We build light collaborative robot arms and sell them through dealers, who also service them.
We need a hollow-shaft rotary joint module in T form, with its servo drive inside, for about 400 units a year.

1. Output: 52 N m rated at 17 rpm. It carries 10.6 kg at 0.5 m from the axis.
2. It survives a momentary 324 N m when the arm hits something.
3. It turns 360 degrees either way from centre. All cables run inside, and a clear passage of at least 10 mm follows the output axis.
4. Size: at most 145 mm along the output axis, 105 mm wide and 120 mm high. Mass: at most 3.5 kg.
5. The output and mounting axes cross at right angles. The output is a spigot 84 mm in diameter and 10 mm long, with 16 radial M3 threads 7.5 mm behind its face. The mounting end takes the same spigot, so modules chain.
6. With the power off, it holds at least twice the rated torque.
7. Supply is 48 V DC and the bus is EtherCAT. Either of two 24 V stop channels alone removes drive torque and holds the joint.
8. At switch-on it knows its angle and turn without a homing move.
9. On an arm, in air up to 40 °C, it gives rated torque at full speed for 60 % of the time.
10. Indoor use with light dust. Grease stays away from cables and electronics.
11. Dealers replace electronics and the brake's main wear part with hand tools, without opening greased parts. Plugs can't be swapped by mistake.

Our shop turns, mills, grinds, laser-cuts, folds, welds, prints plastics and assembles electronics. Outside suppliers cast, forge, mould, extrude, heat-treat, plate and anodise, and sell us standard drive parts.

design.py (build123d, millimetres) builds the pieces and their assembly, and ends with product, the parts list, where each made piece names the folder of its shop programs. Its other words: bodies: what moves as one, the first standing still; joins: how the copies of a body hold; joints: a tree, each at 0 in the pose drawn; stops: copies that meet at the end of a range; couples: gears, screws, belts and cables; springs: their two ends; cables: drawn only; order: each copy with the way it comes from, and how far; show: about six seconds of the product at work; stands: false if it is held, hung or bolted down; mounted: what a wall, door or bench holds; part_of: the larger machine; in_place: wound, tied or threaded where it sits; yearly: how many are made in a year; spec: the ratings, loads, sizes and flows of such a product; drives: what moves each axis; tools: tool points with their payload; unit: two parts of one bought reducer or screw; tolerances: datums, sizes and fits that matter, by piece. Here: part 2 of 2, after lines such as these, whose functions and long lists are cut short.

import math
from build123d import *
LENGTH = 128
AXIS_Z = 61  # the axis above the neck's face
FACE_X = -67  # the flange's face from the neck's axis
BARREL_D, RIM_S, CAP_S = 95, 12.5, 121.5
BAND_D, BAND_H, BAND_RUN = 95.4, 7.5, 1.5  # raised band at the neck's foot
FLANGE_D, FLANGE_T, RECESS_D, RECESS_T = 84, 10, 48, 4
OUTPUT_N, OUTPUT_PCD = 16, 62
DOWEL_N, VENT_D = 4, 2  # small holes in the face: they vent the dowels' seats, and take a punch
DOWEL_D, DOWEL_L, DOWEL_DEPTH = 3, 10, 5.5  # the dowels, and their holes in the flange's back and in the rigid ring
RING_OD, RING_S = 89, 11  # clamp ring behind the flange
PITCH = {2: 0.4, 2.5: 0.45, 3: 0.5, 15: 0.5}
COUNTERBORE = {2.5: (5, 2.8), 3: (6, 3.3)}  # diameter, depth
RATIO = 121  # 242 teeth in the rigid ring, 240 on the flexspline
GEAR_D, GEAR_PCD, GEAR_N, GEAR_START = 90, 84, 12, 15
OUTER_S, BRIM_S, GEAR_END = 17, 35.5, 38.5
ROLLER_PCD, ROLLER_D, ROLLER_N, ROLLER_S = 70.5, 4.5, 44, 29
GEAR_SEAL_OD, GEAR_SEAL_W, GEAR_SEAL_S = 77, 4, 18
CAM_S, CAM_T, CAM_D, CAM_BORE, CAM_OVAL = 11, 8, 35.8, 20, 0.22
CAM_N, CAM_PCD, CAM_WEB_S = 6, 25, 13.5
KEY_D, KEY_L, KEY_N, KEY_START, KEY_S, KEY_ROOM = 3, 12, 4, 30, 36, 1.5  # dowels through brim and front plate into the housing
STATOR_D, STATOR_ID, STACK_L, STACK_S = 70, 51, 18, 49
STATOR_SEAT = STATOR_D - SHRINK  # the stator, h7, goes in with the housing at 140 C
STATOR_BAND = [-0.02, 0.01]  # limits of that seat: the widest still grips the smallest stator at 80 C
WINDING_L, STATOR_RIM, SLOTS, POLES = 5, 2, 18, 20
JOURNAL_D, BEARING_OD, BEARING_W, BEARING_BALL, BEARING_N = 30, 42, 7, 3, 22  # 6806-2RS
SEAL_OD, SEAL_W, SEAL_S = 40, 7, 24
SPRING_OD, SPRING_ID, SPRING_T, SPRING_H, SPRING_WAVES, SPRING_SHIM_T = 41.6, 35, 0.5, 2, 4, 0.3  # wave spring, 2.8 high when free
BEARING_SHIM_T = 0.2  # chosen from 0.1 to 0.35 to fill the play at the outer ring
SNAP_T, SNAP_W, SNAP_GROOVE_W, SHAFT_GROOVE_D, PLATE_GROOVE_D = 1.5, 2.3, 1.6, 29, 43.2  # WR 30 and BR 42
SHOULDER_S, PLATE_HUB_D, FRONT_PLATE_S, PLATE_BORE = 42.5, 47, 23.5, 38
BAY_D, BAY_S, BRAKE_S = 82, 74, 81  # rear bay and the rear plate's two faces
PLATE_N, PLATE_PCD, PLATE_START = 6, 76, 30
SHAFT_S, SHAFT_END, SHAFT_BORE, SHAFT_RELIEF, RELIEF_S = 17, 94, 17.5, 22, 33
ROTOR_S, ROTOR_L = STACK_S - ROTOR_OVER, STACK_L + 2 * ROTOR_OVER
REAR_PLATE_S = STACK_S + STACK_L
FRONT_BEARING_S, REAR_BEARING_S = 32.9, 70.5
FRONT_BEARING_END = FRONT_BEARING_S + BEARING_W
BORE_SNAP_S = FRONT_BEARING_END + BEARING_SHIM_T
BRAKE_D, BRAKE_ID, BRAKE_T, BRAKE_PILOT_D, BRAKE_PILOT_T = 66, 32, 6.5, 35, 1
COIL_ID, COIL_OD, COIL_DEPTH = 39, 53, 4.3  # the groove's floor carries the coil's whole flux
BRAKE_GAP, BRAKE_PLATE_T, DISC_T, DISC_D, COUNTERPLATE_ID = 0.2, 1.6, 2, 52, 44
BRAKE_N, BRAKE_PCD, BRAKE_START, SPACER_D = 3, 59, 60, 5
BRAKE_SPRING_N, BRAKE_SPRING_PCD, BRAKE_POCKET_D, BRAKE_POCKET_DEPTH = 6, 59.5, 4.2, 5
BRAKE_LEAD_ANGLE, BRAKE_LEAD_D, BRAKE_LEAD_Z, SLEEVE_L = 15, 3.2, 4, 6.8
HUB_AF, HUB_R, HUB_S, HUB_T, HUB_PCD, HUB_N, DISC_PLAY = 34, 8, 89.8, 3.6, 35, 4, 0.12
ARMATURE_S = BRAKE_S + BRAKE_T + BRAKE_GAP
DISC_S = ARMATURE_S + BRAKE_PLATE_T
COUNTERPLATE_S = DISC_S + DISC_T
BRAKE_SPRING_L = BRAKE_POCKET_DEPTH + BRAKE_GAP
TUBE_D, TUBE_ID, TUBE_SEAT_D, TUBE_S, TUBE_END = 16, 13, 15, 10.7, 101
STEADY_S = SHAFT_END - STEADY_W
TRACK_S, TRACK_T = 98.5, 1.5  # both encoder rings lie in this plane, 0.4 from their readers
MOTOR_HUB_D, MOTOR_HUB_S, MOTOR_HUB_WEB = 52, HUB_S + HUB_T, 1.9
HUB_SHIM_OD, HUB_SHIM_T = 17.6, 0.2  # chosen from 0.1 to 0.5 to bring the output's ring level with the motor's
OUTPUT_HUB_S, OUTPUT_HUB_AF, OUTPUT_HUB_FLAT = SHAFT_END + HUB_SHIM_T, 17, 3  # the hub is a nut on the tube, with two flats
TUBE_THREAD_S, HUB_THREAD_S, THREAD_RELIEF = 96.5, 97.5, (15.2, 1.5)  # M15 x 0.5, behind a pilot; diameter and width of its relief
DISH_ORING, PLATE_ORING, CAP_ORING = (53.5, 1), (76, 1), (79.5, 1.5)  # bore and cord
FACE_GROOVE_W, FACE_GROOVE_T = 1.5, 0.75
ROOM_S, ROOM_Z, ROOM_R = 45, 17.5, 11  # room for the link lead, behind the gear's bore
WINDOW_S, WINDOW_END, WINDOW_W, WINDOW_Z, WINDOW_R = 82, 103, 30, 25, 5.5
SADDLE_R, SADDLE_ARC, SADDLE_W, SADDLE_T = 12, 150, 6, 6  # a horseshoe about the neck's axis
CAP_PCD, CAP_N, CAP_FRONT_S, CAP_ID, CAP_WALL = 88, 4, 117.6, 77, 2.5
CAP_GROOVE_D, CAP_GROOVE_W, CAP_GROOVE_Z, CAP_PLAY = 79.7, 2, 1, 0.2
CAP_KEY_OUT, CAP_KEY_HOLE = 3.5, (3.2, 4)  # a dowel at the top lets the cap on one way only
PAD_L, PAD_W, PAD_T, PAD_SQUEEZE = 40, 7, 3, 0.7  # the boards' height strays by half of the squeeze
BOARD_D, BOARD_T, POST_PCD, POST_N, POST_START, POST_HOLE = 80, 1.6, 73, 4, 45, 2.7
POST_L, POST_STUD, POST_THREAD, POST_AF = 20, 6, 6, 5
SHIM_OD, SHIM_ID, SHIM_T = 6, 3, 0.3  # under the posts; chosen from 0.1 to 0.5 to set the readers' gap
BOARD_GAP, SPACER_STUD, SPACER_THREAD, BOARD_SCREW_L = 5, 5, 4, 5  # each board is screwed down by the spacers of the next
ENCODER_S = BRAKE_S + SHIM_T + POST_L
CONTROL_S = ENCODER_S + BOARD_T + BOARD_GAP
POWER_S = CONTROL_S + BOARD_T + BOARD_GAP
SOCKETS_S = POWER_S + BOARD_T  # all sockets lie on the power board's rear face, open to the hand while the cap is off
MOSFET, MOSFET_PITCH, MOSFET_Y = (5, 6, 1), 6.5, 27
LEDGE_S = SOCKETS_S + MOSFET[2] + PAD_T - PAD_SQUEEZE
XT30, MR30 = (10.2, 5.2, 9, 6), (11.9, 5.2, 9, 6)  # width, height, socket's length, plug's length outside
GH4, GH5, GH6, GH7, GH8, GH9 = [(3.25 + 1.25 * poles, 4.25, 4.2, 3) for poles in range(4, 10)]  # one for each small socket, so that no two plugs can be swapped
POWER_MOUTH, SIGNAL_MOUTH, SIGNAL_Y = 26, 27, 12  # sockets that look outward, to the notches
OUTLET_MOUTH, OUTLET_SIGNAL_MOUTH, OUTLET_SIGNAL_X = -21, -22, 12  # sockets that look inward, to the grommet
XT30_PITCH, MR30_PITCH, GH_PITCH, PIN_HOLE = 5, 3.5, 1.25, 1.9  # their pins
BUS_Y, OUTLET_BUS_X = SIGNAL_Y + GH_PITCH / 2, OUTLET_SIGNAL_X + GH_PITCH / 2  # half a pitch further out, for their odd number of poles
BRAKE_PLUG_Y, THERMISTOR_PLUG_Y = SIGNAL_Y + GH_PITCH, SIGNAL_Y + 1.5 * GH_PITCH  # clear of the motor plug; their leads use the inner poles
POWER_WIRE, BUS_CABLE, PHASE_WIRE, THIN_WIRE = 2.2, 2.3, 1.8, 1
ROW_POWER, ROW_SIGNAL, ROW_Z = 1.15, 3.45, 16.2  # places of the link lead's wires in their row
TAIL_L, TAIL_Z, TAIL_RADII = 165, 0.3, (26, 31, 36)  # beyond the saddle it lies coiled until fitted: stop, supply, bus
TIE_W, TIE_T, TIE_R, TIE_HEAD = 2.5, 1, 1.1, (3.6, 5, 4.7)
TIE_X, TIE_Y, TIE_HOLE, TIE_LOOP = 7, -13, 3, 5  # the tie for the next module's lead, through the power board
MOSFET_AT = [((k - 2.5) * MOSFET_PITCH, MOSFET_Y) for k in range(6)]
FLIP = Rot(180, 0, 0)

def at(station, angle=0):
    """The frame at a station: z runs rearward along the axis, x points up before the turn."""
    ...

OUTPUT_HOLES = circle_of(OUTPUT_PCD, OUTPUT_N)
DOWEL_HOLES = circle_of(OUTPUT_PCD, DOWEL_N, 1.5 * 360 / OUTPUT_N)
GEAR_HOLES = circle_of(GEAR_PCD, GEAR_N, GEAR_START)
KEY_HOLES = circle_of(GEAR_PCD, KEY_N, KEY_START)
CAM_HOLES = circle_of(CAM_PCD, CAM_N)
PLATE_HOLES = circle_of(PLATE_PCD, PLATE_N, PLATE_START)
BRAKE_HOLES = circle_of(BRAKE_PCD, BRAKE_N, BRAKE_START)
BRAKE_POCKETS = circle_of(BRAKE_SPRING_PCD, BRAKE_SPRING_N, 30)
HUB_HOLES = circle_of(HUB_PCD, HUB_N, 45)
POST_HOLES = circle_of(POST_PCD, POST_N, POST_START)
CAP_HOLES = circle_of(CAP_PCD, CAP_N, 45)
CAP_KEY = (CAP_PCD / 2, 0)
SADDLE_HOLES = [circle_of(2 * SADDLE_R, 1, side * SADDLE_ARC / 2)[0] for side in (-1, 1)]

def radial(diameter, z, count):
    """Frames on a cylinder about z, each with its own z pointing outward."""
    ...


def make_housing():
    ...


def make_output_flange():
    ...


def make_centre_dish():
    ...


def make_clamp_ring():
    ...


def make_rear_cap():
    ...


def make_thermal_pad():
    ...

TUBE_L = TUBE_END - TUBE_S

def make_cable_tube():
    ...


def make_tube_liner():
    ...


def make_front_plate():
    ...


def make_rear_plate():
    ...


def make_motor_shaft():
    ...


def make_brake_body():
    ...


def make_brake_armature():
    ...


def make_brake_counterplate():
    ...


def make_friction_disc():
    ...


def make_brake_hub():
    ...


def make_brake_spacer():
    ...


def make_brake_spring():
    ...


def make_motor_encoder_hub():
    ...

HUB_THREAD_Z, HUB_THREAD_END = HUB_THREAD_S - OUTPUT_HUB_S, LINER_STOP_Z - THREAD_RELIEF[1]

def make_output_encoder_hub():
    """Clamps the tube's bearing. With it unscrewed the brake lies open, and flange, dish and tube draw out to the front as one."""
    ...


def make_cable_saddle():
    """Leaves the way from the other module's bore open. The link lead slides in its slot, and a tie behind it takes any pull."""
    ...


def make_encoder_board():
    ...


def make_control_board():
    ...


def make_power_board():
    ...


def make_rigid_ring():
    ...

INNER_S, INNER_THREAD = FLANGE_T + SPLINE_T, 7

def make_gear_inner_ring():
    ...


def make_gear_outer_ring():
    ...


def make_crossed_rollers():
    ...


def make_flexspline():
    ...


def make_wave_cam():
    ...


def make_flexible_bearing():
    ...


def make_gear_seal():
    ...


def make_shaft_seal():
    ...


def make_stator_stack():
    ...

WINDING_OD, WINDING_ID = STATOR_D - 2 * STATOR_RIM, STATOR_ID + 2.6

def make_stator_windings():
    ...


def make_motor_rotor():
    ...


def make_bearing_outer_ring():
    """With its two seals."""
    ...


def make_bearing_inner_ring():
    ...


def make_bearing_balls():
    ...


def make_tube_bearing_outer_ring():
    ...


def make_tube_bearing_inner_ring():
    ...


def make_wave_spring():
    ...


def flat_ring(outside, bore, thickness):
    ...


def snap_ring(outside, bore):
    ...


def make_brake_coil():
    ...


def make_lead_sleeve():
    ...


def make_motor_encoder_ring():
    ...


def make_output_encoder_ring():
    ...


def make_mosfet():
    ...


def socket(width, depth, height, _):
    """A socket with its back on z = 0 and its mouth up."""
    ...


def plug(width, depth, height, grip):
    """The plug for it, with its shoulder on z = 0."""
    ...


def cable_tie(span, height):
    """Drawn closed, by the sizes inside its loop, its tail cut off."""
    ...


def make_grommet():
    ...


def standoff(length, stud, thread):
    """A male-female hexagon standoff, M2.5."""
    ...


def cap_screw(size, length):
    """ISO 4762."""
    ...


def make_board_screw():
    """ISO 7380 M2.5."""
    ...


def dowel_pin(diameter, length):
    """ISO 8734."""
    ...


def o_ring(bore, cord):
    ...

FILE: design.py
# ================================================================ places of the connectors
def lying(size, angle, mouth, aside=0):
    """The frame of a socket on the power board. It looks along the angle, with its mouth that far from the axis."""
    return at(SOCKETS_S + size[1] / 2, angle) * Pos(mouth - size[2], aside) * Rot(0, 90, 0)


def tail_angle(radius):
    """Where a tail ends. It runs from the saddle to the neck's axis, makes half a turn outward, and goes on round the socket."""
    return 90 - math.degrees((TAIL_L - SADDLE_R - math.pi * radius / 2) / radius)


def tail_plug(size, radius):
    return Rot(0, 0, tail_angle(radius)) * Plane((radius, -size[3], TAIL_Z + size[0] / 2), (1, 0, 0), (0, 1, 0)).location


SIDES = (1, -1)
SUPPLY_IN, MOTOR_OUT, SUPPLY_OUT = lying(XT30, 180, POWER_MOUTH), lying(MR30, 0, POWER_MOUTH), lying(XT30, 90, OUTLET_MOUTH)
BUS_INLET, BUS_OUTLET = lying(GH7, 180, SIGNAL_MOUTH, -BUS_Y), lying(GH5, 90, OUTLET_SIGNAL_MOUTH, OUTLET_BUS_X)
STOP_INLET, STOP_OUTLET = lying(GH6, 180, SIGNAL_MOUTH, SIGNAL_Y), lying(GH4, 90, OUTLET_SIGNAL_MOUTH, -OUTLET_SIGNAL_X)
BRAKE_IN, THERMISTOR_IN = lying(GH8, 0, SIGNAL_MOUTH, BRAKE_PLUG_Y), lying(GH9, 0, SIGNAL_MOUTH, -THERMISTOR_PLUG_Y)
STOP_TAIL_R, SUPPLY_TAIL_R, BUS_TAIL_R = TAIL_RADII
NECK_TIE_X = SADDLE_R + (SADDLE_W + TIE_HEAD[2]) / 2 + 1


def on_circle(station, holes, turn=Location()):
    return [at(station) * Pos(x, y) * turn for x, y in holes]


def posts_at(station):
    return [at(station, POST_START + 360 * k / POST_N) * Pos(POST_PCD / 2, 0) for k in range(POST_N)]


if __name__ == "__main__":
    outer_ring, inner_ring, balls = make_bearing_outer_ring(), make_bearing_inner_ring(), make_bearing_balls()
    dowel, key = dowel_pin(DOWEL_D, DOWEL_L), dowel_pin(KEY_D, KEY_L)
    spacer, spring, mosfet, board_screw = make_brake_spacer(), make_brake_spring(), make_mosfet(), make_board_screw()
    output_screw, gear_screw, plate_screw, brake_screw = cap_screw(3, 20), cap_screw(3, 35), cap_screw(3, 12), cap_screw(3, 18)
    cam_screw, lid_screw, hub_screw = cap_screw(2.5, 8), cap_screw(2.5, 10), cap_screw(2, 5)
    post, shim, board_spacer = standoff(POST_L, POST_STUD, POST_THREAD), flat_ring(SHIM_OD, SHIM_ID, SHIM_T), standoff(BOARD_GAP, SPACER_STUD, SPACER_THREAD)
    assembly = Compound(children=[
        make_housing(),  # Housing-1
        at(0) * make_output_flange(),  # Output flange-1
        at(RECESS_T) * make_centre_dish(),  # Centre dish-1
        at(RING_S) * make_clamp_ring(),  # Clamp ring-1
        at(CAP_FRONT_S) * make_rear_cap(),  # Rear cap-1
        at(TUBE_S) * make_cable_tube(),  # Cable tube-1
        at(TUBE_S) * make_tube_liner(),  # Tube liner-1
        at(FLANGE_T) * make_rigid_ring(),  # Rigid ring-1
        at(INNER_S) * make_gear_inner_ring(),  # Gear inner ring-1
        at(OUTER_S) * make_gear_outer_ring(),  # Gear outer ring-1
        at(ROLLER_S) * make_crossed_rollers(),  # Crossed rollers-1
        at(GEAR_SEAL_S) * make_gear_seal(),  # Gear seal-1
        at(CAM_S) * make_flexspline(),  # Flexspline-1
        at(CAM_S) * make_wave_cam(),  # Wave cam-1
        at(CAM_S) * make_flexible_bearing(),  # Flexible bearing-1
        at(FRONT_PLATE_S) * make_front_plate(),  # Front plate-1
        at(SEAL_S + SEAL_W) * FLIP * make_shaft_seal(),  # Shaft seal-1
        at(REAR_PLATE_S) * make_rear_plate(),  # Rear plate-1
        at(SHAFT_S) * make_motor_shaft(),  # Motor shaft-1
        at(STACK_S) * make_stator_stack(),  # Stator stack-1
        at(STACK_S) * make_stator_windings(),  # Stator windings-1
        at(ROTOR_S) * make_motor_rotor(),  # Motor rotor-1
        *[at(s) * outer_ring for s in (FRONT_BEARING_S, REAR_BEARING_S)],  # Bearing outer ring
        *[at(s) * inner_ring for s in (FRONT_BEARING_S, REAR_BEARING_S)],  # Bearing inner ring
        *[at(s) * balls for s in (FRONT_BEARING_S, REAR_BEARING_S)],  # Bearing balls
        at(FRONT_BEARING_S - SNAP_T) * snap_ring(SHAFT_GROOVE_D + 2 * SNAP_W, SHAFT_GROOVE_D),  # Shaft snap ring-1
        at(FRONT_BEARING_END) * flat_ring(SPRING_OD, SPRING_ID, BEARING_SHIM_T),  # Bearing shim-1
        at(BORE_SNAP_S) * snap_ring(PLATE_GROOVE_D, PLATE_GROOVE_D - 2 * SNAP_W),  # Bore snap ring-1
        at(REAR_BEARING_S + BEARING_W) * make_wave_spring(),  # Wave spring-1
        at(REAR_BEARING_S + BEARING_W + SPRING_H) * flat_ring(SPRING_OD, SPRING_ID, SPRING_SHIM_T),  # Spring shim-1
        at(BRAKE_S) * make_brake_body(),  # Brake body-1
        at(BRAKE_S + BRAKE_T - COIL_DEPTH) * make_brake_coil(),  # Brake coil-1
        at(BRAKE_S, BRAKE_LEAD_ANGLE) * radial(COIL_OD, BRAKE_LEAD_Z, 1)[0] * make_lead_sleeve(),  # Lead sleeve-1
        *[place * spring for place in on_circle(ARMATURE_S - BRAKE_SPRING_L, BRAKE_POCKETS)],  # Brake spring
        *[place * spacer for place in on_circle(BRAKE_S + BRAKE_T, BRAKE_HOLES)],  # Brake spacer
        at(ARMATURE_S) * make_brake_armature(),  # Brake armature-1
        at(DISC_S) * make_friction_disc(),  # Friction disc-1
        at(HUB_S) * make_brake_hub(),  # Brake hub-1
        at(COUNTERPLATE_S) * make_brake_counterplate(),  # Brake counterplate-1
        at(STEADY_S) * make_tube_bearing_outer_ring(),  # Tube bearing outer ring-1
        at(STEADY_S) * make_tube_bearing_inner_ring(),  # Tube bearing inner ring-1
        at(MOTOR_HUB_S) * make_motor_encoder_hub(),  # Motor encoder hub-1
        at(TRACK_S) * make_motor_encoder_ring(),  # Motor encoder ring-1
        at(SHAFT_END) * flat_ring(HUB_SHIM_OD, TUBE_SEAT_D, HUB_SHIM_T),  # Hub shim-1
        at(OUTPUT_HUB_S) * make_output_encoder_hub(),  # Output encoder hub-1
        at(TRACK_S) * make_output_encoder_ring(),  # Output encoder ring-1
        at(ENCODER_S) * make_encoder_board(),  # Encoder board-1
        at(CONTROL_S) * make_control_board(),  # Control board-1
        at(POWER_S) * make_power_board(),  # Power board-1
        *[place * mosfet for place in on_circle(SOCKETS_S, MOSFET_AT)],  # MOSFET
        at(LEDGE_S - PAD_T) * Pos(0, MOSFET_Y) * make_thermal_pad(),  # Thermal pad-1
        *[place * shim for place in posts_at(BRAKE_S)],  # Post shim
        *[place * post for place in posts_at(BRAKE_S + SHIM_T)],  # Post
        *[place * board_spacer for place in posts_at(ENCODER_S + BOARD_T) + posts_at(CONTROL_S + BOARD_T)],  # Board spacer
        at(POWER_S) * make_grommet(),  # Grommet-1
        at(POWER_S + TIE_LOOP / 2 - 0.4, 90) * Pos(TIE_Y, 0) * Rot(0, -90, 0) * cable_tie(2 * TIE_X - TIE_T, TIE_LOOP),  # Tube tie-1
        SUPPLY_IN * socket(*XT30),  # Supply socket-1
        SUPPLY_OUT * socket(*XT30),  # Angled supply socket-1
        SUPPLY_IN * Pos(0, 0, XT30[2]) * plug(*XT30),  # Supply plug-1
        tail_plug(XT30, SUPPLY_TAIL_R) * plug(*XT30),  # Tail plug-1
        MOTOR_OUT * socket(*MR30),  # Motor socket-1
        MOTOR_OUT * Pos(0, 0, MR30[2]) * plug(*MR30),  # Motor plug-1
        BUS_INLET * socket(*GH7),  # Bus socket-1
        BUS_OUTLET * socket(*GH5),  # Bus outlet socket-1
        BUS_INLET * Pos(0, 0, GH7[2]) * plug(*GH7),  # Bus plug-1
        tail_plug(GH5, BUS_TAIL_R) * plug(*GH5),  # Bus tail plug-1
        STOP_INLET * socket(*GH6),  # Signal socket-1
        STOP_OUTLET * socket(*GH4),  # Signal outlet socket-1
        STOP_INLET * Pos(0, 0, GH6[2]) * plug(*GH6),  # Signal plug-1
        tail_plug(GH4, STOP_TAIL_R) * plug(*GH4),  # Signal tail plug-1
        BRAKE_IN * socket(*GH8),  # Brake socket-1
        BRAKE_IN * Pos(0, 0, GH8[2]) * plug(*GH8),  # Brake plug-1
        THERMISTOR_IN * socket(*GH9),  # Thermistor socket-1
        THERMISTOR_IN * Pos(0, 0, GH9[2]) * plug(*GH9),  # Thermistor plug-1
        Pos(0, 0, ROOM_Z) * make_cable_saddle(),  # Cable saddle-1
        Pos(NECK_TIE_X, 0, ROW_Z) * Rot(0, 90, 0) * cable_tie(2 * ROW_SIGNAL + BUS_CABLE, BUS_CABLE),  # Neck tie-1
        at(FLANGE_T - FACE_GROOVE_T / 2) * o_ring(*DISH_ORING),  # Dish O-ring-1
        at(GEAR_END + FACE_GROOVE_T / 2) * o_ring(*PLATE_ORING),  # Plate O-ring-1
        at(CAP_FRONT_S + CAP_GROOVE_Z + CAP_GROOVE_W / 2) * o_ring(*CAP_ORING),  # Cap O-ring-1
        *[place * dowel for place in on_circle(FLANGE_T - DOWEL_L / 2, DOWEL_HOLES)],  # Dowel
        *[place * key for place in on_circle(KEY_S, KEY_HOLES)],  # Gear dowel
        at(CAP_S + CAP_KEY_OUT - KEY_L) * Pos(*CAP_KEY) * key,  # Cap dowel-1
        *[place * output_screw for place in on_circle(COUNTERBORE[3][1], OUTPUT_HOLES, FLIP)],  # Output screw
        *[place * gear_screw for place in on_circle(RING_S + COUNTERBORE[3][1], GEAR_HOLES, FLIP)],  # Gear screw
        *[place * cam_screw for place in on_circle(CAM_WEB_S, CAM_HOLES, FLIP)],  # Cam screw
        *[place * plate_screw for place in on_circle(BRAKE_S, PLATE_HOLES)],  # Plate screw
        *[place * brake_screw for place in on_circle(COUNTERPLATE_S + BRAKE_PLATE_T, BRAKE_HOLES)],  # Brake screw
        *[place * hub_screw for place in on_circle(MOTOR_HUB_S + MOTOR_HUB_WEB, HUB_HOLES)],  # Hub screw
        *[place * board_screw for place in on_circle(SOCKETS_S, POST_HOLES)],  # Board screw
        *[place * lid_screw for place in on_circle(LENGTH - COUNTERBORE[2.5][1], CAP_HOLES)],  # Cap screw
        *[Pos(x, y, ROOM_Z - SADDLE_T) * FLIP * lid_screw for x, y in SADDLE_HOLES],  # Saddle screw
    ])


# ================================================================ the product
def copies(name, count):
    return [f"{name}-{k + 1}" for k in range(count)]


def point(station, x=0, y=0):
    """A point given by its station and its place across the axis, in the product's frame."""
    return [FACE_X + station, -y, AXIS_Z + x]


def thread(size, start, end, male=False):
    return {"male": male, "d": size, "pitch": PITCH[size], "from": list(start), "to": list(end)}


def standoff_threads(length, stud, depth):
    return [thread(2.5, (0, 0, 0), (0, 0, -stud), True), thread(2.5, (0, 0, length), (0, 0, length - depth))]


def made(folder, material, finish, **more):
    return {"folder": folder, "material": material, "finish": finish, **more}


def bought(name, material, finish, grams, **more):
    return {"bought": name, "material": material, "finish": finish, "grams": grams, **more}


def put(way, travel, *names):
    return {"put": list(names), "from": way, "travel": travel}


def plug_in(size, side, *names):
    """Plugs come from the rear, at the bay's top (side 1) or bottom, and are pushed toward the axis."""
    return {"put": list(names), "path": [[0, 0, side * 0.6 * size[2]], [15, 0, 0]]}


def group(name, first, *steps):
    return {"group": name, "steps": [{"put": first}, *steps]}


def wire(diameter, finish, *stops):
    """A cable through stops, each a point and a heading."""
    return {"d": diameter, "finish": finish, "through": [["housing", place, list(Vector(*way).normalized())] for place, way in stops]}


def about(station, radius, angle, rearward=0, outward=0):
    """A cable's stop by its radius and angle, with the two parts of its heading."""
    c, s = math.cos(math.radians(angle)), math.sin(math.radians(angle))
    return point(station, radius * c, radius * s), [rearward, -outward * s, outward * c]


FRONT, REAR, BOTTOM = [-1, 0, 0], [1, 0, 0], [0, 0, -1]
GEAR = "strain wave reducer, hat unit 20 with crossed roller bearing, 121 to 1, 52 N m"
MOTOR = "frameless torque motor 70 x 18, bore 40, 48 V, 1.25 N m at 8.2 A, 3.5 N m peak, 2400 rpm, with thermistor"
BEARING = "thin section bearing 30 x 42 x 7, radial, 2.9 kN, 6806-2RS, greased and sealed"
KEY = f"hardened dowel pin {KEY_D} m6 x {KEY_L}, steel, ISO 8734"
GEAR_PARTS = ["Gear outer ring-1", "Flexspline-1", "Crossed rollers-1", "Gear seal-1", "Gear inner ring-1", "Rigid ring-1", "Wave cam-1", "Flexible bearing-1"]
SOCKETS = ["Supply socket-1", "Angled supply socket-1", "Motor socket-1", "Bus socket-1", "Bus outlet socket-1", "Signal socket-1", "Signal outlet socket-1",
           "Brake socket-1", "Thermistor socket-1"]
LEAD_R, LEAD_S = (WINDING_OD + WINDING_ID) / 4, REAR_PLATE_S + WINDING_L
LEAD_WAY = about(0, 0, BRAKE_LEAD_ANGLE, outward=1)[1]
POWER_BEND, SIGNAL_BEND, PHASE_BEND, THIN_BEND = 7.3, 7.6, 6, 5  # radii


def into_plug(size, mouth, side, y, bend, straight_from):
    """Along the bay's top (side 1) or bottom through the boards' notches, and over the last board's edge into a plug."""
    station, back = SOCKETS_S + size[1] / 2, mouth + size[3]
    run = [(point(s, side * (back + bend), y), REAR) for s in (straight_from, station - bend) if s]
    return *run, (point(station, side * back, y), [0, 0, -side])


def tail(radius, z, row):
    """One wire of the link lead from its loose plug: round the socket, up to the saddle, and through that and the tie."""
    end, y = tail_angle(radius), -row
    turns = [math.radians(end + (90 - end) * k / 4) for k in range(5)]
    bend, rise = (radius - y) / 2, ROW_Z - z
    slope = rise / (2 * bend + SADDLE_R)
    return (*[([radius * math.cos(t), radius * math.sin(t), z], [-math.sin(t), math.cos(t), 0]) for t in turns],
            ([-bend, y + bend, z + rise / 3], [0, -1, slope]), ([0, y, ROW_Z - rise / 6], [1, 0, slope]),
            ([SADDLE_R - SADDLE_W / 2, y, ROW_Z], REAR), ([NECK_TIE_X + TIE_W / 2, y, ROW_Z], REAR))


def supply_lead(finish, side):
    y = side * XT30_PITCH / 2
    return wire(POWER_WIRE, finish, *tail(SUPPLY_TAIL_R, TAIL_Z + XT30[0] / 2 + y, side * ROW_POWER), *into_plug(XT30, POWER_MOUTH, -1, y, POWER_BEND, WINDOW_END + 1))


def signal_lead(finish, size, side, aside, radius):
    leaves_window = point(WINDOW_END, 3 - BAY_D / 2, side * (SIGNAL_Y - 2)), [4, -2 * side, 1]
    return wire(BUS_CABLE, finish, *tail(radius, TAIL_Z + size[0] / 2, side * ROW_SIGNAL), leaves_window, *into_plug(size, SIGNAL_MOUTH, -1, side * aside, SIGNAL_BEND, None))


def phase_lead(finish, place):
    return wire(PHASE_WIRE, finish, about(LEAD_S, LEAD_R, 7 * place, 3, 2), *into_plug(MR30, POWER_MOUTH, 1, place * MR30_PITCH, PHASE_BEND, DISC_S))


def thermistor_lead(side):
    return wire(THIN_WIRE, "white plastic", about(LEAD_S, LEAD_R, -17 + 1.2 * side, 3, 2), *into_plug(GH9, SIGNAL_MOUTH, 1, -SIGNAL_Y + side * GH_PITCH / 2, THIN_BEND, DISC_S))


def brake_lead(finish, side):
    station, angle, bend = BRAKE_S + BRAKE_LEAD_Z, BRAKE_LEAD_ANGLE + 1.1 * side, 4 * THIN_WIRE
    return wire(THIN_WIRE, finish, *[about(station, d / 2, angle, outward=1) for d in (COIL_OD, BRAKE_D)], about(station + bend, BRAKE_D / 2 + bend, angle, 1),
                *into_plug(GH8, SIGNAL_MOUTH, 1, SIGNAL_Y + side * GH_PITCH / 2, THIN_BEND, ENCODER_S))


product = {
    "name": "Hollow-shaft robot joint module, T form, frame 90",
    "yearly": 400,
    "part_of": "robot arm",
    "stands": False,
    "mounted": ["Housing-1"],
    "pieces": {
        "Housing": made("housing", "aluminium 6061-T6", "#d9dbd4 anodised aluminium"),
        "Output flange": made("output_flange", "aluminium 7075-T6", "#b4b5bb anodised aluminium"),
        "Centre dish": made("centre_dish", "aluminium 6061-T6", "#b0aeb0 anodised aluminium"),
        "Clamp ring": made("clamp_ring", "steel C45", "nickel"),
        "Rear cap": made("rear_cap", "aluminium 6061-T6", "#858893 anodised aluminium"),
        "Cable tube": made("cable_tube", "stainless steel 304", "stainless steel", threads=[thread(TUBE_SEAT_D, (0, 0, TUBE_L), (0, 0, TUBE_THREAD_S - TUBE_S), True)]),
        "Tube liner": made("tube_liner", "PTFE", "black plastic"),
        "Front plate": made("front_plate", "aluminium 6061-T6", "aluminium"),
        "Rear plate": made("rear_plate", "aluminium 6061-T6", "aluminium"),
        "Motor shaft": made("motor_shaft", "alloy steel 42CrMo4", "ground steel"),
        "Brake body": made("brake_body", "mild steel S235", "zinc steel"),
        "Brake armature": made("brake_armature", "mild steel S235", "phosphated steel"),
        "Brake counterplate": made("brake_counterplate", "mild steel S235", "phosphated steel"),
        "Friction disc": made("friction_disc", "phenolic laminate", "brown plastic"),
        "Brake hub": made("brake_hub", "steel C45", "blackened steel"),
        "Brake spacer": made("brake_spacer", "free-cutting steel 11SMnPb30", "blackened steel"),
        "Brake spring": made("brake_spring", "spring steel", "steel"),
        "Motor encoder hub": made("motor_encoder_hub", "aluminium 6061-T6", "aluminium"),
        "Output encoder hub": made("output_encoder_hub", "aluminium 6061-T6", "anodised aluminium", threads=[thread(TUBE_SEAT_D, (0, 0, HUB_THREAD_Z), (0, 0, HUB_THREAD_END))]),
        "Cable saddle": made("cable_saddle", "PA12", "light grey plastic"),
        "Thermal pad": made("thermal_pad", "silicone", "light blue rubber"),
        "Encoder board": made("encoder_board", "FR4", "green"),
        "Control board": made("control_board", "FR4", "green"),
        "Power board": made("power_board", "FR4", "green"),
        "Rigid ring": bought(GEAR, "ductile iron", "grey steel", 88),
        "Gear inner ring": bought(GEAR, "bearing steel", "bright steel", 195, threads=[thread(3, (x, y, 0), (x, y, INNER_THREAD)) for x, y in OUTPUT_HOLES]),
        "Gear outer ring": bought(GEAR, "bearing steel", "blackened steel", 290),
        "Crossed rollers": bought(GEAR, "bearing steel", "bright steel", 24),
        "Gear seal": bought(GEAR, "rubber NBR", "black rubber", 3),
        "Flexspline": bought(GEAR, "alloy steel", "bright steel", 66),
        "Wave cam": bought(GEAR, "alloy steel", "grey steel", 28),
        "Flexible bearing": bought(GEAR, "bearing steel", "bright steel", 32),
        "Stator stack": bought(MOTOR, "laminated silicon steel", "steel", 160),
        "Stator windings": bought(MOTOR, "copper, potted", "copper", 110),
        "Motor rotor": bought(MOTOR, "steel ring with neodymium magnets", "nickel", 112),
        "Bearing outer ring": bought(BEARING, "bearing steel", "ground steel", 12),
        "Bearing inner ring": bought(BEARING, "bearing steel", "ground steel", 10.2),
        "Bearing balls": bought(BEARING, "steel balls in a brass cage", "brass", 2.8),
        "Tube bearing outer ring": {"bought": "BEARING 6802"},
        "Tube bearing inner ring": {"bought": "BEARING 6802"},
        "Wave spring": bought("wave spring washer for bearing 6004, 41.6 x 35 x 0.5, 4 waves, 150 N", "spring steel", "bright steel", 1.6, flexible=True),
        "Spring shim": bought("bearing shim ring 35 x 41.6 x 0.3, steel", "steel", "bright steel", 0.9),
        "Bearing shim": bought("bearing shim ring 35 x 41.6 x 0.2, steel", "steel", "bright steel", 0.6),
        "Hub shim": bought("bearing shim ring 15 x 17.6 x 0.2, steel", "steel", "bright steel", 0.1),
        "Shaft snap ring": bought("shaft snap ring WR 30, groove 29 x 1.6", "spring steel", "blackened steel", 2.6, flexible=True),
        "Bore snap ring": bought("bore snap ring BR 42, groove 43.2 x 1.6", "spring steel", "blackened steel", 3.4, flexible=True),
        "Shaft seal": bought("rotary shaft seal 30 x 40 x 7, type A, nbr", "rubber", "black rubber", 8),
        "Brake coil": bought("potted brake coil 53 x 39 x 4, 570 turns, 20 V, 7 W, 48 V to pull in", "copper, potted", "copper", 20.4),
        "Lead sleeve": bought("insulating sleeve 3.2 x 2.5", "varnished glass fibre", "white plastic", 0.03),
        "Motor encoder ring": bought("magnetic encoder ring 56 x 42 x 1.5, 64 and 63 pole pairs, absolute 18 bit", "magnetic rubber on steel", "black plastic", 8.7),
        "Output encoder ring": bought("magnetic encoder ring 34 x 20 x 1.5, 32 and 31 pole pairs, absolute 18 bit", "magnetic rubber on steel", "black plastic", 4.7),
        "MOSFET": bought("MOSFET BSC040N10NS5, 100 V, 4 mOhm", "epoxy on copper", "black plastic", 0.1),
        "Post": bought("male-female hexagon standoff M2.5 x 20 + 6, 5 across flats, brass", "brass", "brass", 3.7, threads=standoff_threads(POST_L, POST_STUD, POST_THREAD)),
        "Post shim": bought("shim ring 3 x 6 x 0.3, steel, DIN 988", "steel", "bright steel", 0.05),
        "Board spacer": bought("male-female hexagon standoff M2.5 x 5 + 5, 5 across flats, brass", "brass", "brass", 1, threads=standoff_threads(BOARD_GAP, SPACER_STUD, SPACER_THREAD)),
        "Grommet": bought("rubber grommet for a 16 mm hole, 16 x 12, 1.5 mm panel", "rubber", "black rubber", 1.38, flexible=True),
        "Neck tie": bought("nylon cable tie, 2.5 wide, 80 N, closed round four cables", "pa66", "natural white nylon", 0.15),
        "Tube tie": bought("releasable nylon cable tie, 2.5 wide, 80 N", "pa66", "natural white nylon", 0.2),

        "Supply socket": bought("XT30PW-M board socket, angled, 15 A, 30 A peak", "nylon, brass", "yellow plastic", 1.2),
        "Angled supply socket": bought("XT30PW-F board socket, angled, 15 A, 30 A peak", "nylon, brass", "yellow plastic", 1.2),
        "Supply plug": bought("XT30U-F plug, 15 A, 30 A peak", "nylon, brass", "yellow plastic", 0.9),
        "Tail plug": bought("XT30U-M plug, 15 A, 30 A peak", "nylon, brass", "yellow plastic", 0.9),
        "Motor socket": bought("MR30PW-M board socket, 3 poles, angled, 15 A, 30 A peak", "nylon, brass", "yellow plastic", 1.5),
        "Motor plug": bought("MR30 plug, 3 poles, 15 A, 30 A peak", "nylon, brass", "yellow plastic", 1.3),
        "Bus socket": bought("JST GH board socket SM07B, 7 poles, angled", "nylon, brass", "white plastic", 0.3),
        "Bus outlet socket": bought("JST GH board socket SM05B, 5 poles, angled", "nylon, brass", "white plastic", 0.25),
        "Bus plug": bought("JST GH plug, 7 poles", "nylon, brass", "white plastic", 0.16),
        "Bus tail plug": bought("JST GH plug, 5 poles", "nylon, brass", "white plastic", 0.12),
        "Signal socket": bought("JST GH board socket SM06B, 6 poles, angled", "nylon, brass", "white plastic", 0.28),
        "Signal outlet socket": bought("JST GH board socket SM04B, 4 poles, angled", "nylon, brass", "white plastic", 0.2),
        "Signal plug": bought("JST GH plug, 6 poles", "nylon, brass", "white plastic", 0.14),
        "Signal tail plug": bought("JST GH plug, 4 poles", "nylon, brass", "white plastic", 0.1),
        "Brake socket": bought("JST GH board socket SM08B, 8 poles, angled, 1 A", "nylon, brass", "white plastic", 0.33),
        "Brake plug": bought("JST GH plug, 8 poles, 1 A", "nylon, brass", "white plastic", 0.18),
        "Thermistor socket": bought("JST GH board socket SM09B, 9 poles, angled, 1 A", "nylon, brass", "white plastic", 0.36),
        "Thermistor plug": bought("JST GH plug, 9 poles, 1 A", "nylon, brass", "white plastic", 0.2),
        "Dish O-ring": {"bought": "ORING %gx%g" % DISH_ORING},
        "Plate O-ring": {"bought": "ORING %gx%g" % PLATE_ORING},
        "Cap O-ring": {"bought": "ORING %gx%g" % CAP_ORING},
        "Dowel": bought(f"hardened dowel pin {DOWEL_D} m6 x {DOWEL_L}, steel, ISO 8734", "hardened steel, 60 HRC", "ground steel", 0.55),
        "Gear dowel": bought(KEY, "hardened steel, 60 HRC", "ground steel", 0.67),
        "Cap dowel": bought(KEY, "hardened steel, 60 HRC", "ground steel", 0.67),
        # All screws, the posts and the output encoder hub go in with medium thread locker. Output and gear screws are class 12.9, at 2 N m: either ring holds 260 N m
        # by friction, five times the rating. In a collision it slips on to its dowels, any one of which bears the rest.
        "Output screw": {"bought": "ISO4762 M3x20", "finish": "#77787a steel"},
        "Gear screw": {"bought": "ISO4762 M3x35", "finish": "#77787a steel"},
        "Cam screw": {"bought": "ISO4762 M2.5x8"},
        "Plate screw": {"bought": "ISO4762 M3x12"},
        "Brake screw": {"bought": "ISO4762 M3x18"},
        "Hub screw": {"bought": "ISO4762 M2x5"},
        "Board screw": {"bought": f"ISO7380 M2.5x{BOARD_SCREW_L}"},
        "Cap screw": {"bought": "ISO4762 M2.5x10"},
        "Saddle screw": {"bought": "ISO4762 M2.5x10"},
    },
    "bodies": {
        "housing": ["Housing-1"],
        "output": ["Output flange-1", "Centre dish-1", "Dish O-ring-1", "Rigid ring-1", "Gear inner ring-1", "Cable tube-1", "Tube liner-1", "Tube bearing inner ring-1",
                   "Hub shim-1", "Output encoder hub-1", "Output encoder ring-1", *copies("Dowel", DOWEL_N), *copies("Output screw", OUTPUT_N)],
        "rotor": ["Motor shaft-1", "Motor rotor-1", "Wave cam-1", "Flexible bearing-1", *copies("Bearing inner ring", 2), "Shaft snap ring-1", "Brake hub-1", "Friction disc-1",
                  "Tube bearing outer ring-1", "Motor encoder hub-1", "Motor encoder ring-1", *copies("Cam screw", CAM_N), *copies("Hub screw", HUB_N)],
        "armature": ["Brake armature-1"],
    },
    "joins": [
        ["Stator stack-1", "Housing-1", "press"], ["Motor rotor-1", "Motor shaft-1", "glue"],
        *[[ring, "Motor shaft-1", "press"] for ring in copies("Bearing inner ring", 2)],
        ["Shaft seal-1", "Front plate-1", "press"],
        ["Centre dish-1", "Output flange-1", "glue"], ["Cable tube-1", "Centre dish-1", "glue"],  # retaining compound, cured with the tube running true
        *[[pin, "Output flange-1", "press"] for pin in copies("Dowel", DOWEL_N)],
        *[[pin, "Housing-1", "press"] for pin in (*copies("Gear dowel", KEY_N), "Cap dowel-1")],
        ["Thermal pad-1", "Rear cap-1", "glue"],  # the pad is self-adhesive
        ["Brake coil-1", "Brake body-1", "glue"], ["Lead sleeve-1", "Brake body-1", "glue"],
        ["Brake hub-1", "Motor shaft-1", "glue"],  # the flats carry the torque; the compound takes up their play
        ["Motor encoder ring-1", "Motor encoder hub-1", "glue"], ["Output encoder ring-1", "Output encoder hub-1", "glue"],
        *[[part, "Power board-1", "solder"] for part in (*copies("MOSFET", 6), *SOCKETS)],
        ["Grommet-1", "Power board-1", "snap"],
        ["Supply plug-1", "Supply socket-1", "press"], ["Motor plug-1", "Motor socket-1", "press"],
        ["Bus plug-1", "Bus socket-1", "press"], ["Signal plug-1", "Signal socket-1", "press"],
        ["Brake plug-1", "Brake socket-1", "press"], ["Thermistor plug-1", "Thermistor socket-1", "press"],
    ],
    # The front plate backs the gear's dowels right up to the brim, so its holes are reamed with the housing's. The two are marked at the top, and stay a pair.
    "tolerances": {"together": [["Housing", "Front plate"]],
                   "Housing": {"features": [{"at": point(STACK_S + STACK_L / 2, STATOR_SEAT / 2), "size": STATOR_BAND}]}},
    "joints": [
        {"name": "output", "type": "hinge", "on": "housing", "moves": "output", "at": point(ROLLER_S), "axis": REAR, "range": [-360, 360]},
        {"name": "rotor", "type": "hinge", "on": "housing", "moves": "rotor", "at": point(STACK_S), "axis": REAR},
        {"name": "brake", "type": "slide", "on": "housing", "moves": "armature", "at": point(ARMATURE_S), "axis": FRONT, "range": [0, BRAKE_GAP]},
    ],
    "stops": [
        {"joint": "brake", "at": 0, "between": ["Brake armature-1", "Friction disc-1"]},
        {"joint": "brake", "at": BRAKE_GAP, "between": ["Brake armature-1", "Brake body-1"]},
    ],
    "springs": [{"copy": name, "from": ["housing", point(ARMATURE_S - BRAKE_SPRING_L, x, y)], "to": ["armature", point(ARMATURE_S, x, y)]}
                for name, (x, y) in zip(copies("Brake spring", BRAKE_SPRING_N), BRAKE_POCKETS)],
    "couples": [{"follows": "rotor", "drive": "output", "ratio": RATIO, "between": ["Flexible bearing-1", "Rigid ring-1"], "unit": True}],
    # 1.25 N m x 121 x 0.65 = 98 N m, of which the gear is rated for 52; the rest is there for speeding up. 17 rpm is 2057 rpm at the motor.
    # 3.5 N m x 121 x 0.77 = 326 N m, the gear losing a smaller share under that load.
    # At 52 N m and 17 rpm the joint loses 65 W. The smooth shell sheds that for 30 % of the time in free air, and for 70 % on an arm;
    # under the jacket, which is still to be drawn, 61 % is left on an arm. Beyond that the thermistors of winding and bridge make the drive lower its current.
    "drives": [{"joint": "output", "by": ["Stator stack-1", "Motor rotor-1"], "rated": 52, "peak": 324, "speed": 102, "brake": True}],
    "tools": [{"on": "Output flange-1", "at": point(0), "payload_kg": 10.6}],
    # Rails, all of them extra-low voltage and clear of the housing:
    #   48 V, 15 A, 30 A peak: from the arm, by the tail plug and the supply pair, to the power board, and on to its outlet socket for the next module
    #   48 V behind the 15 A fuse: the bridge, which draws 3.3 A at the rated output, and the brake; what the motor gives back goes to the arm's supply
    #   12 V, 1 A: converter on the power board, for the gate drivers;  5 V, 1 A: from it, for the encoder chips and the stop buffer
    #   3.3 V: from the 5 V, by one regulator on the control board (0.5 A) and one on the power board (the current amplifiers)
    # Loads and inputs:
    #   motor, 8.2 A, 23 A peak: six MOSFETs on the power board, good for 9.2 and 26.4 A, by the three phase leads and the motor plug
    #   brake coil, 57 ohm: between two switches on the power board, by two leads and the brake plug; 48 V and 0.85 A for 0.2 s, then pulsed to 13 V, where it holds 180 N
    #   winding thermistor: an analogue input of the control board, by two leads and the thermistor plug
    #   both encoder rings: two reader chips on the encoder board, to the control board by the stacking connector; that board keeps the count of turns while off
    #   EtherCAT: from the bus tail plug to the bus plug, and on by the bus outlet socket
    #   stop channels, 24 V, off up to 5 V: from the signal tail plug to the signal plug, and on by the signal outlet socket. A shuts off the signals to the gates and the brake, B their supplies
    # The link lead is the module's one cable to the outside. Its three plugs go one by one through the bore and the grommet of the module before, 135 from
    # the saddle, to that module's outlet sockets. It hangs straight between the two ties and twists over all that length; this module's bore waits for the next one's.
    "cables": [
        supply_lead("black plastic", 1), supply_lead("red plastic", -1),
        signal_lead("green plastic", GH5, 1, BUS_Y, BUS_TAIL_R), signal_lead("yellow plastic", GH4, -1, SIGNAL_Y, STOP_TAIL_R),
        phase_lead("red plastic", 1), phase_lead("white plastic", 0), phase_lead("blue plastic", -1),
        *[thermistor_lead(side) for side in SIDES],
        brake_lead("red plastic", 1), brake_lead("black plastic", -1),
    ],
    "order": [
        # First the bare front plate is screwed into the empty housing, and their dowel holes are reamed; then they are parted, deburred and washed.
        {"put": ["Housing-1"]},
        put(REAR, 60, "Rear plate-1"),
        put(REAR, 60, *copies("Plate screw", PLATE_N)),
        put(FRONT, 65, "Stator stack-1", "Stator windings-1"),
        put(FRONT, 45, *copies("Gear dowel", KEY_N)),
        put(REAR, 15, "Cap dowel-1"),
        put(FRONT, 70, "Spring shim-1"),
        put(FRONT, 70, "Wave spring-1"),
        group("front plate", ["Front plate-1"], put(REAR, 15, "Bearing outer ring-1", "Bearing inner ring-1", "Bearing balls-1"), put(REAR, 6, "Bearing shim-1"),
              put(REAR, 6, "Bore snap ring-1"), put(FRONT, 20, "Plate O-ring-1")),
        group("rotor", ["Motor shaft-1"], put(REAR, 50, "Motor rotor-1"), put(REAR, 30, "Bearing outer ring-2", "Bearing inner ring-2", "Bearing balls-2"),
              put(FRONT, 30, "@front plate"), put(FRONT, 20, "Shaft snap ring-1"), put(FRONT, 20, "Shaft seal-1")),
        put(FRONT, 90, "@rotor"),
        put(FRONT, 30, *GEAR_PARTS),
        put(FRONT, 15, *copies("Cam screw", CAM_N)),
        put(FRONT, 10, "Clamp ring-1"),
        put(FRONT, 42, *copies("Gear screw", GEAR_N)),
        group("flange", ["Output flange-1"], put(REAR, 10, *copies("Dowel", DOWEL_N))),
        group("output", ["Centre dish-1"], put(REAR, 10, "Cable tube-1"), put(FRONT, 16, "@flange"), put(REAR, 100, "Dish O-ring-1"), put(REAR, 95, "Tube liner-1")),
        put(FRONT, 100, "@output"),
        put(FRONT, 26, *copies("Output screw", OUTPUT_N)),
        group("brake magnet", ["Brake body-1"], put(REAR, 10, "Brake coil-1"), put(LEAD_WAY, 10, "Lead sleeve-1")),
        put(REAR, 45, "@brake magnet"),
        put(REAR, 45, *copies("Brake spring", BRAKE_SPRING_N)),
        put(REAR, 40, *copies("Brake spacer", BRAKE_N)),
        put(REAR, 40, "Brake armature-1"),
        put(REAR, 40, "Brake hub-1"),
        put(REAR, 40, "Friction disc-1"),
        put(REAR, 40, "Brake counterplate-1"),
        put(REAR, 50, *copies("Brake screw", BRAKE_N)),
        put(REAR, 40, "Tube bearing outer ring-1", "Tube bearing inner ring-1"),
        put(REAR, 35, "Hub shim-1"),
        group("motor encoder", ["Motor encoder hub-1"], put(REAR, 5, "Motor encoder ring-1")),
        put(REAR, 35, "@motor encoder"),
        put(REAR, 35, *copies("Hub screw", HUB_N)),
        group("output encoder", ["Output encoder hub-1"], put(REAR, 10, "Output encoder ring-1")),
        put(REAR, 35, "@output encoder"),
        put(REAR, 45, *copies("Post shim", POST_N)),
        put(REAR, 50, *copies("Post", POST_N)),
        # The leads are laid along the bay's wall first, their plugs standing out of it. The boards slide in past them, and the plugs go in last, in full view.
        put(BOTTOM, 25, "Tail plug-1", "Bus tail plug-1", "Signal tail plug-1"),
        put(BOTTOM, 25, "Cable saddle-1"),
        put(BOTTOM, 25, *copies("Saddle screw", 2)),
        put(REAR, 30, "Encoder board-1"),
        put(REAR, 30, *copies("Board spacer", 2 * POST_N)[:POST_N]),
        put(REAR, 25, "Control board-1"),
        put(REAR, 25, *copies("Board spacer", 2 * POST_N)[POST_N:]),
        group("power", ["Power board-1"], put(REAR, 10, *copies("MOSFET", 6), *SOCKETS), put(REAR, 10, "Grommet-1"), {"put": ["Tube tie-1"], "in_place": "tied"}),
        put(REAR, 20, "@power"),
        put(REAR, 15, *copies("Board screw", POST_N)),
        plug_in(XT30, -1, "Supply plug-1"),
        plug_in(GH4, -1, "Bus plug-1", "Signal plug-1"),
        plug_in(MR30, 1, "Motor plug-1"),
        plug_in(GH8, 1, "Brake plug-1", "Thermistor plug-1"),
        {"put": ["Neck tie-1"], "in_place": "tied"},
        group("cap", ["Rear cap-1"], put(FRONT, 5, "Thermal pad-1"), put(FRONT, 5, "Cap O-ring-1")),
        put(REAR, 10, "@cap"),
        put(REAR, 16, *copies("Cap screw", CAP_N)),
    ],
    "show": [
        {"move": {"brake": BRAKE_GAP}, "seconds": 0.3},
        {"move": {"output": 90}, "seconds": 1.2},
        {"move": {"output": -270}, "seconds": 3.8},
        {"move": {"output": 0}, "seconds": 2.8},
        {"move": {"brake": 0}, "seconds": 0.3},
    ],
    "spec": {
        "grams": 3000,
        "size": [LENGTH, BAND_D, AXIS_Z + BARREL_D / 2],
        "volts": 48,
        "mates": [["Output flange-1", f"PCD {OUTPUT_PCD}"]],
        "loads": [{"joint": "output", "newton_metres": 52}, {"joint": "output", "newton_metres": 324}],  # rated, and in a collision
    },
}
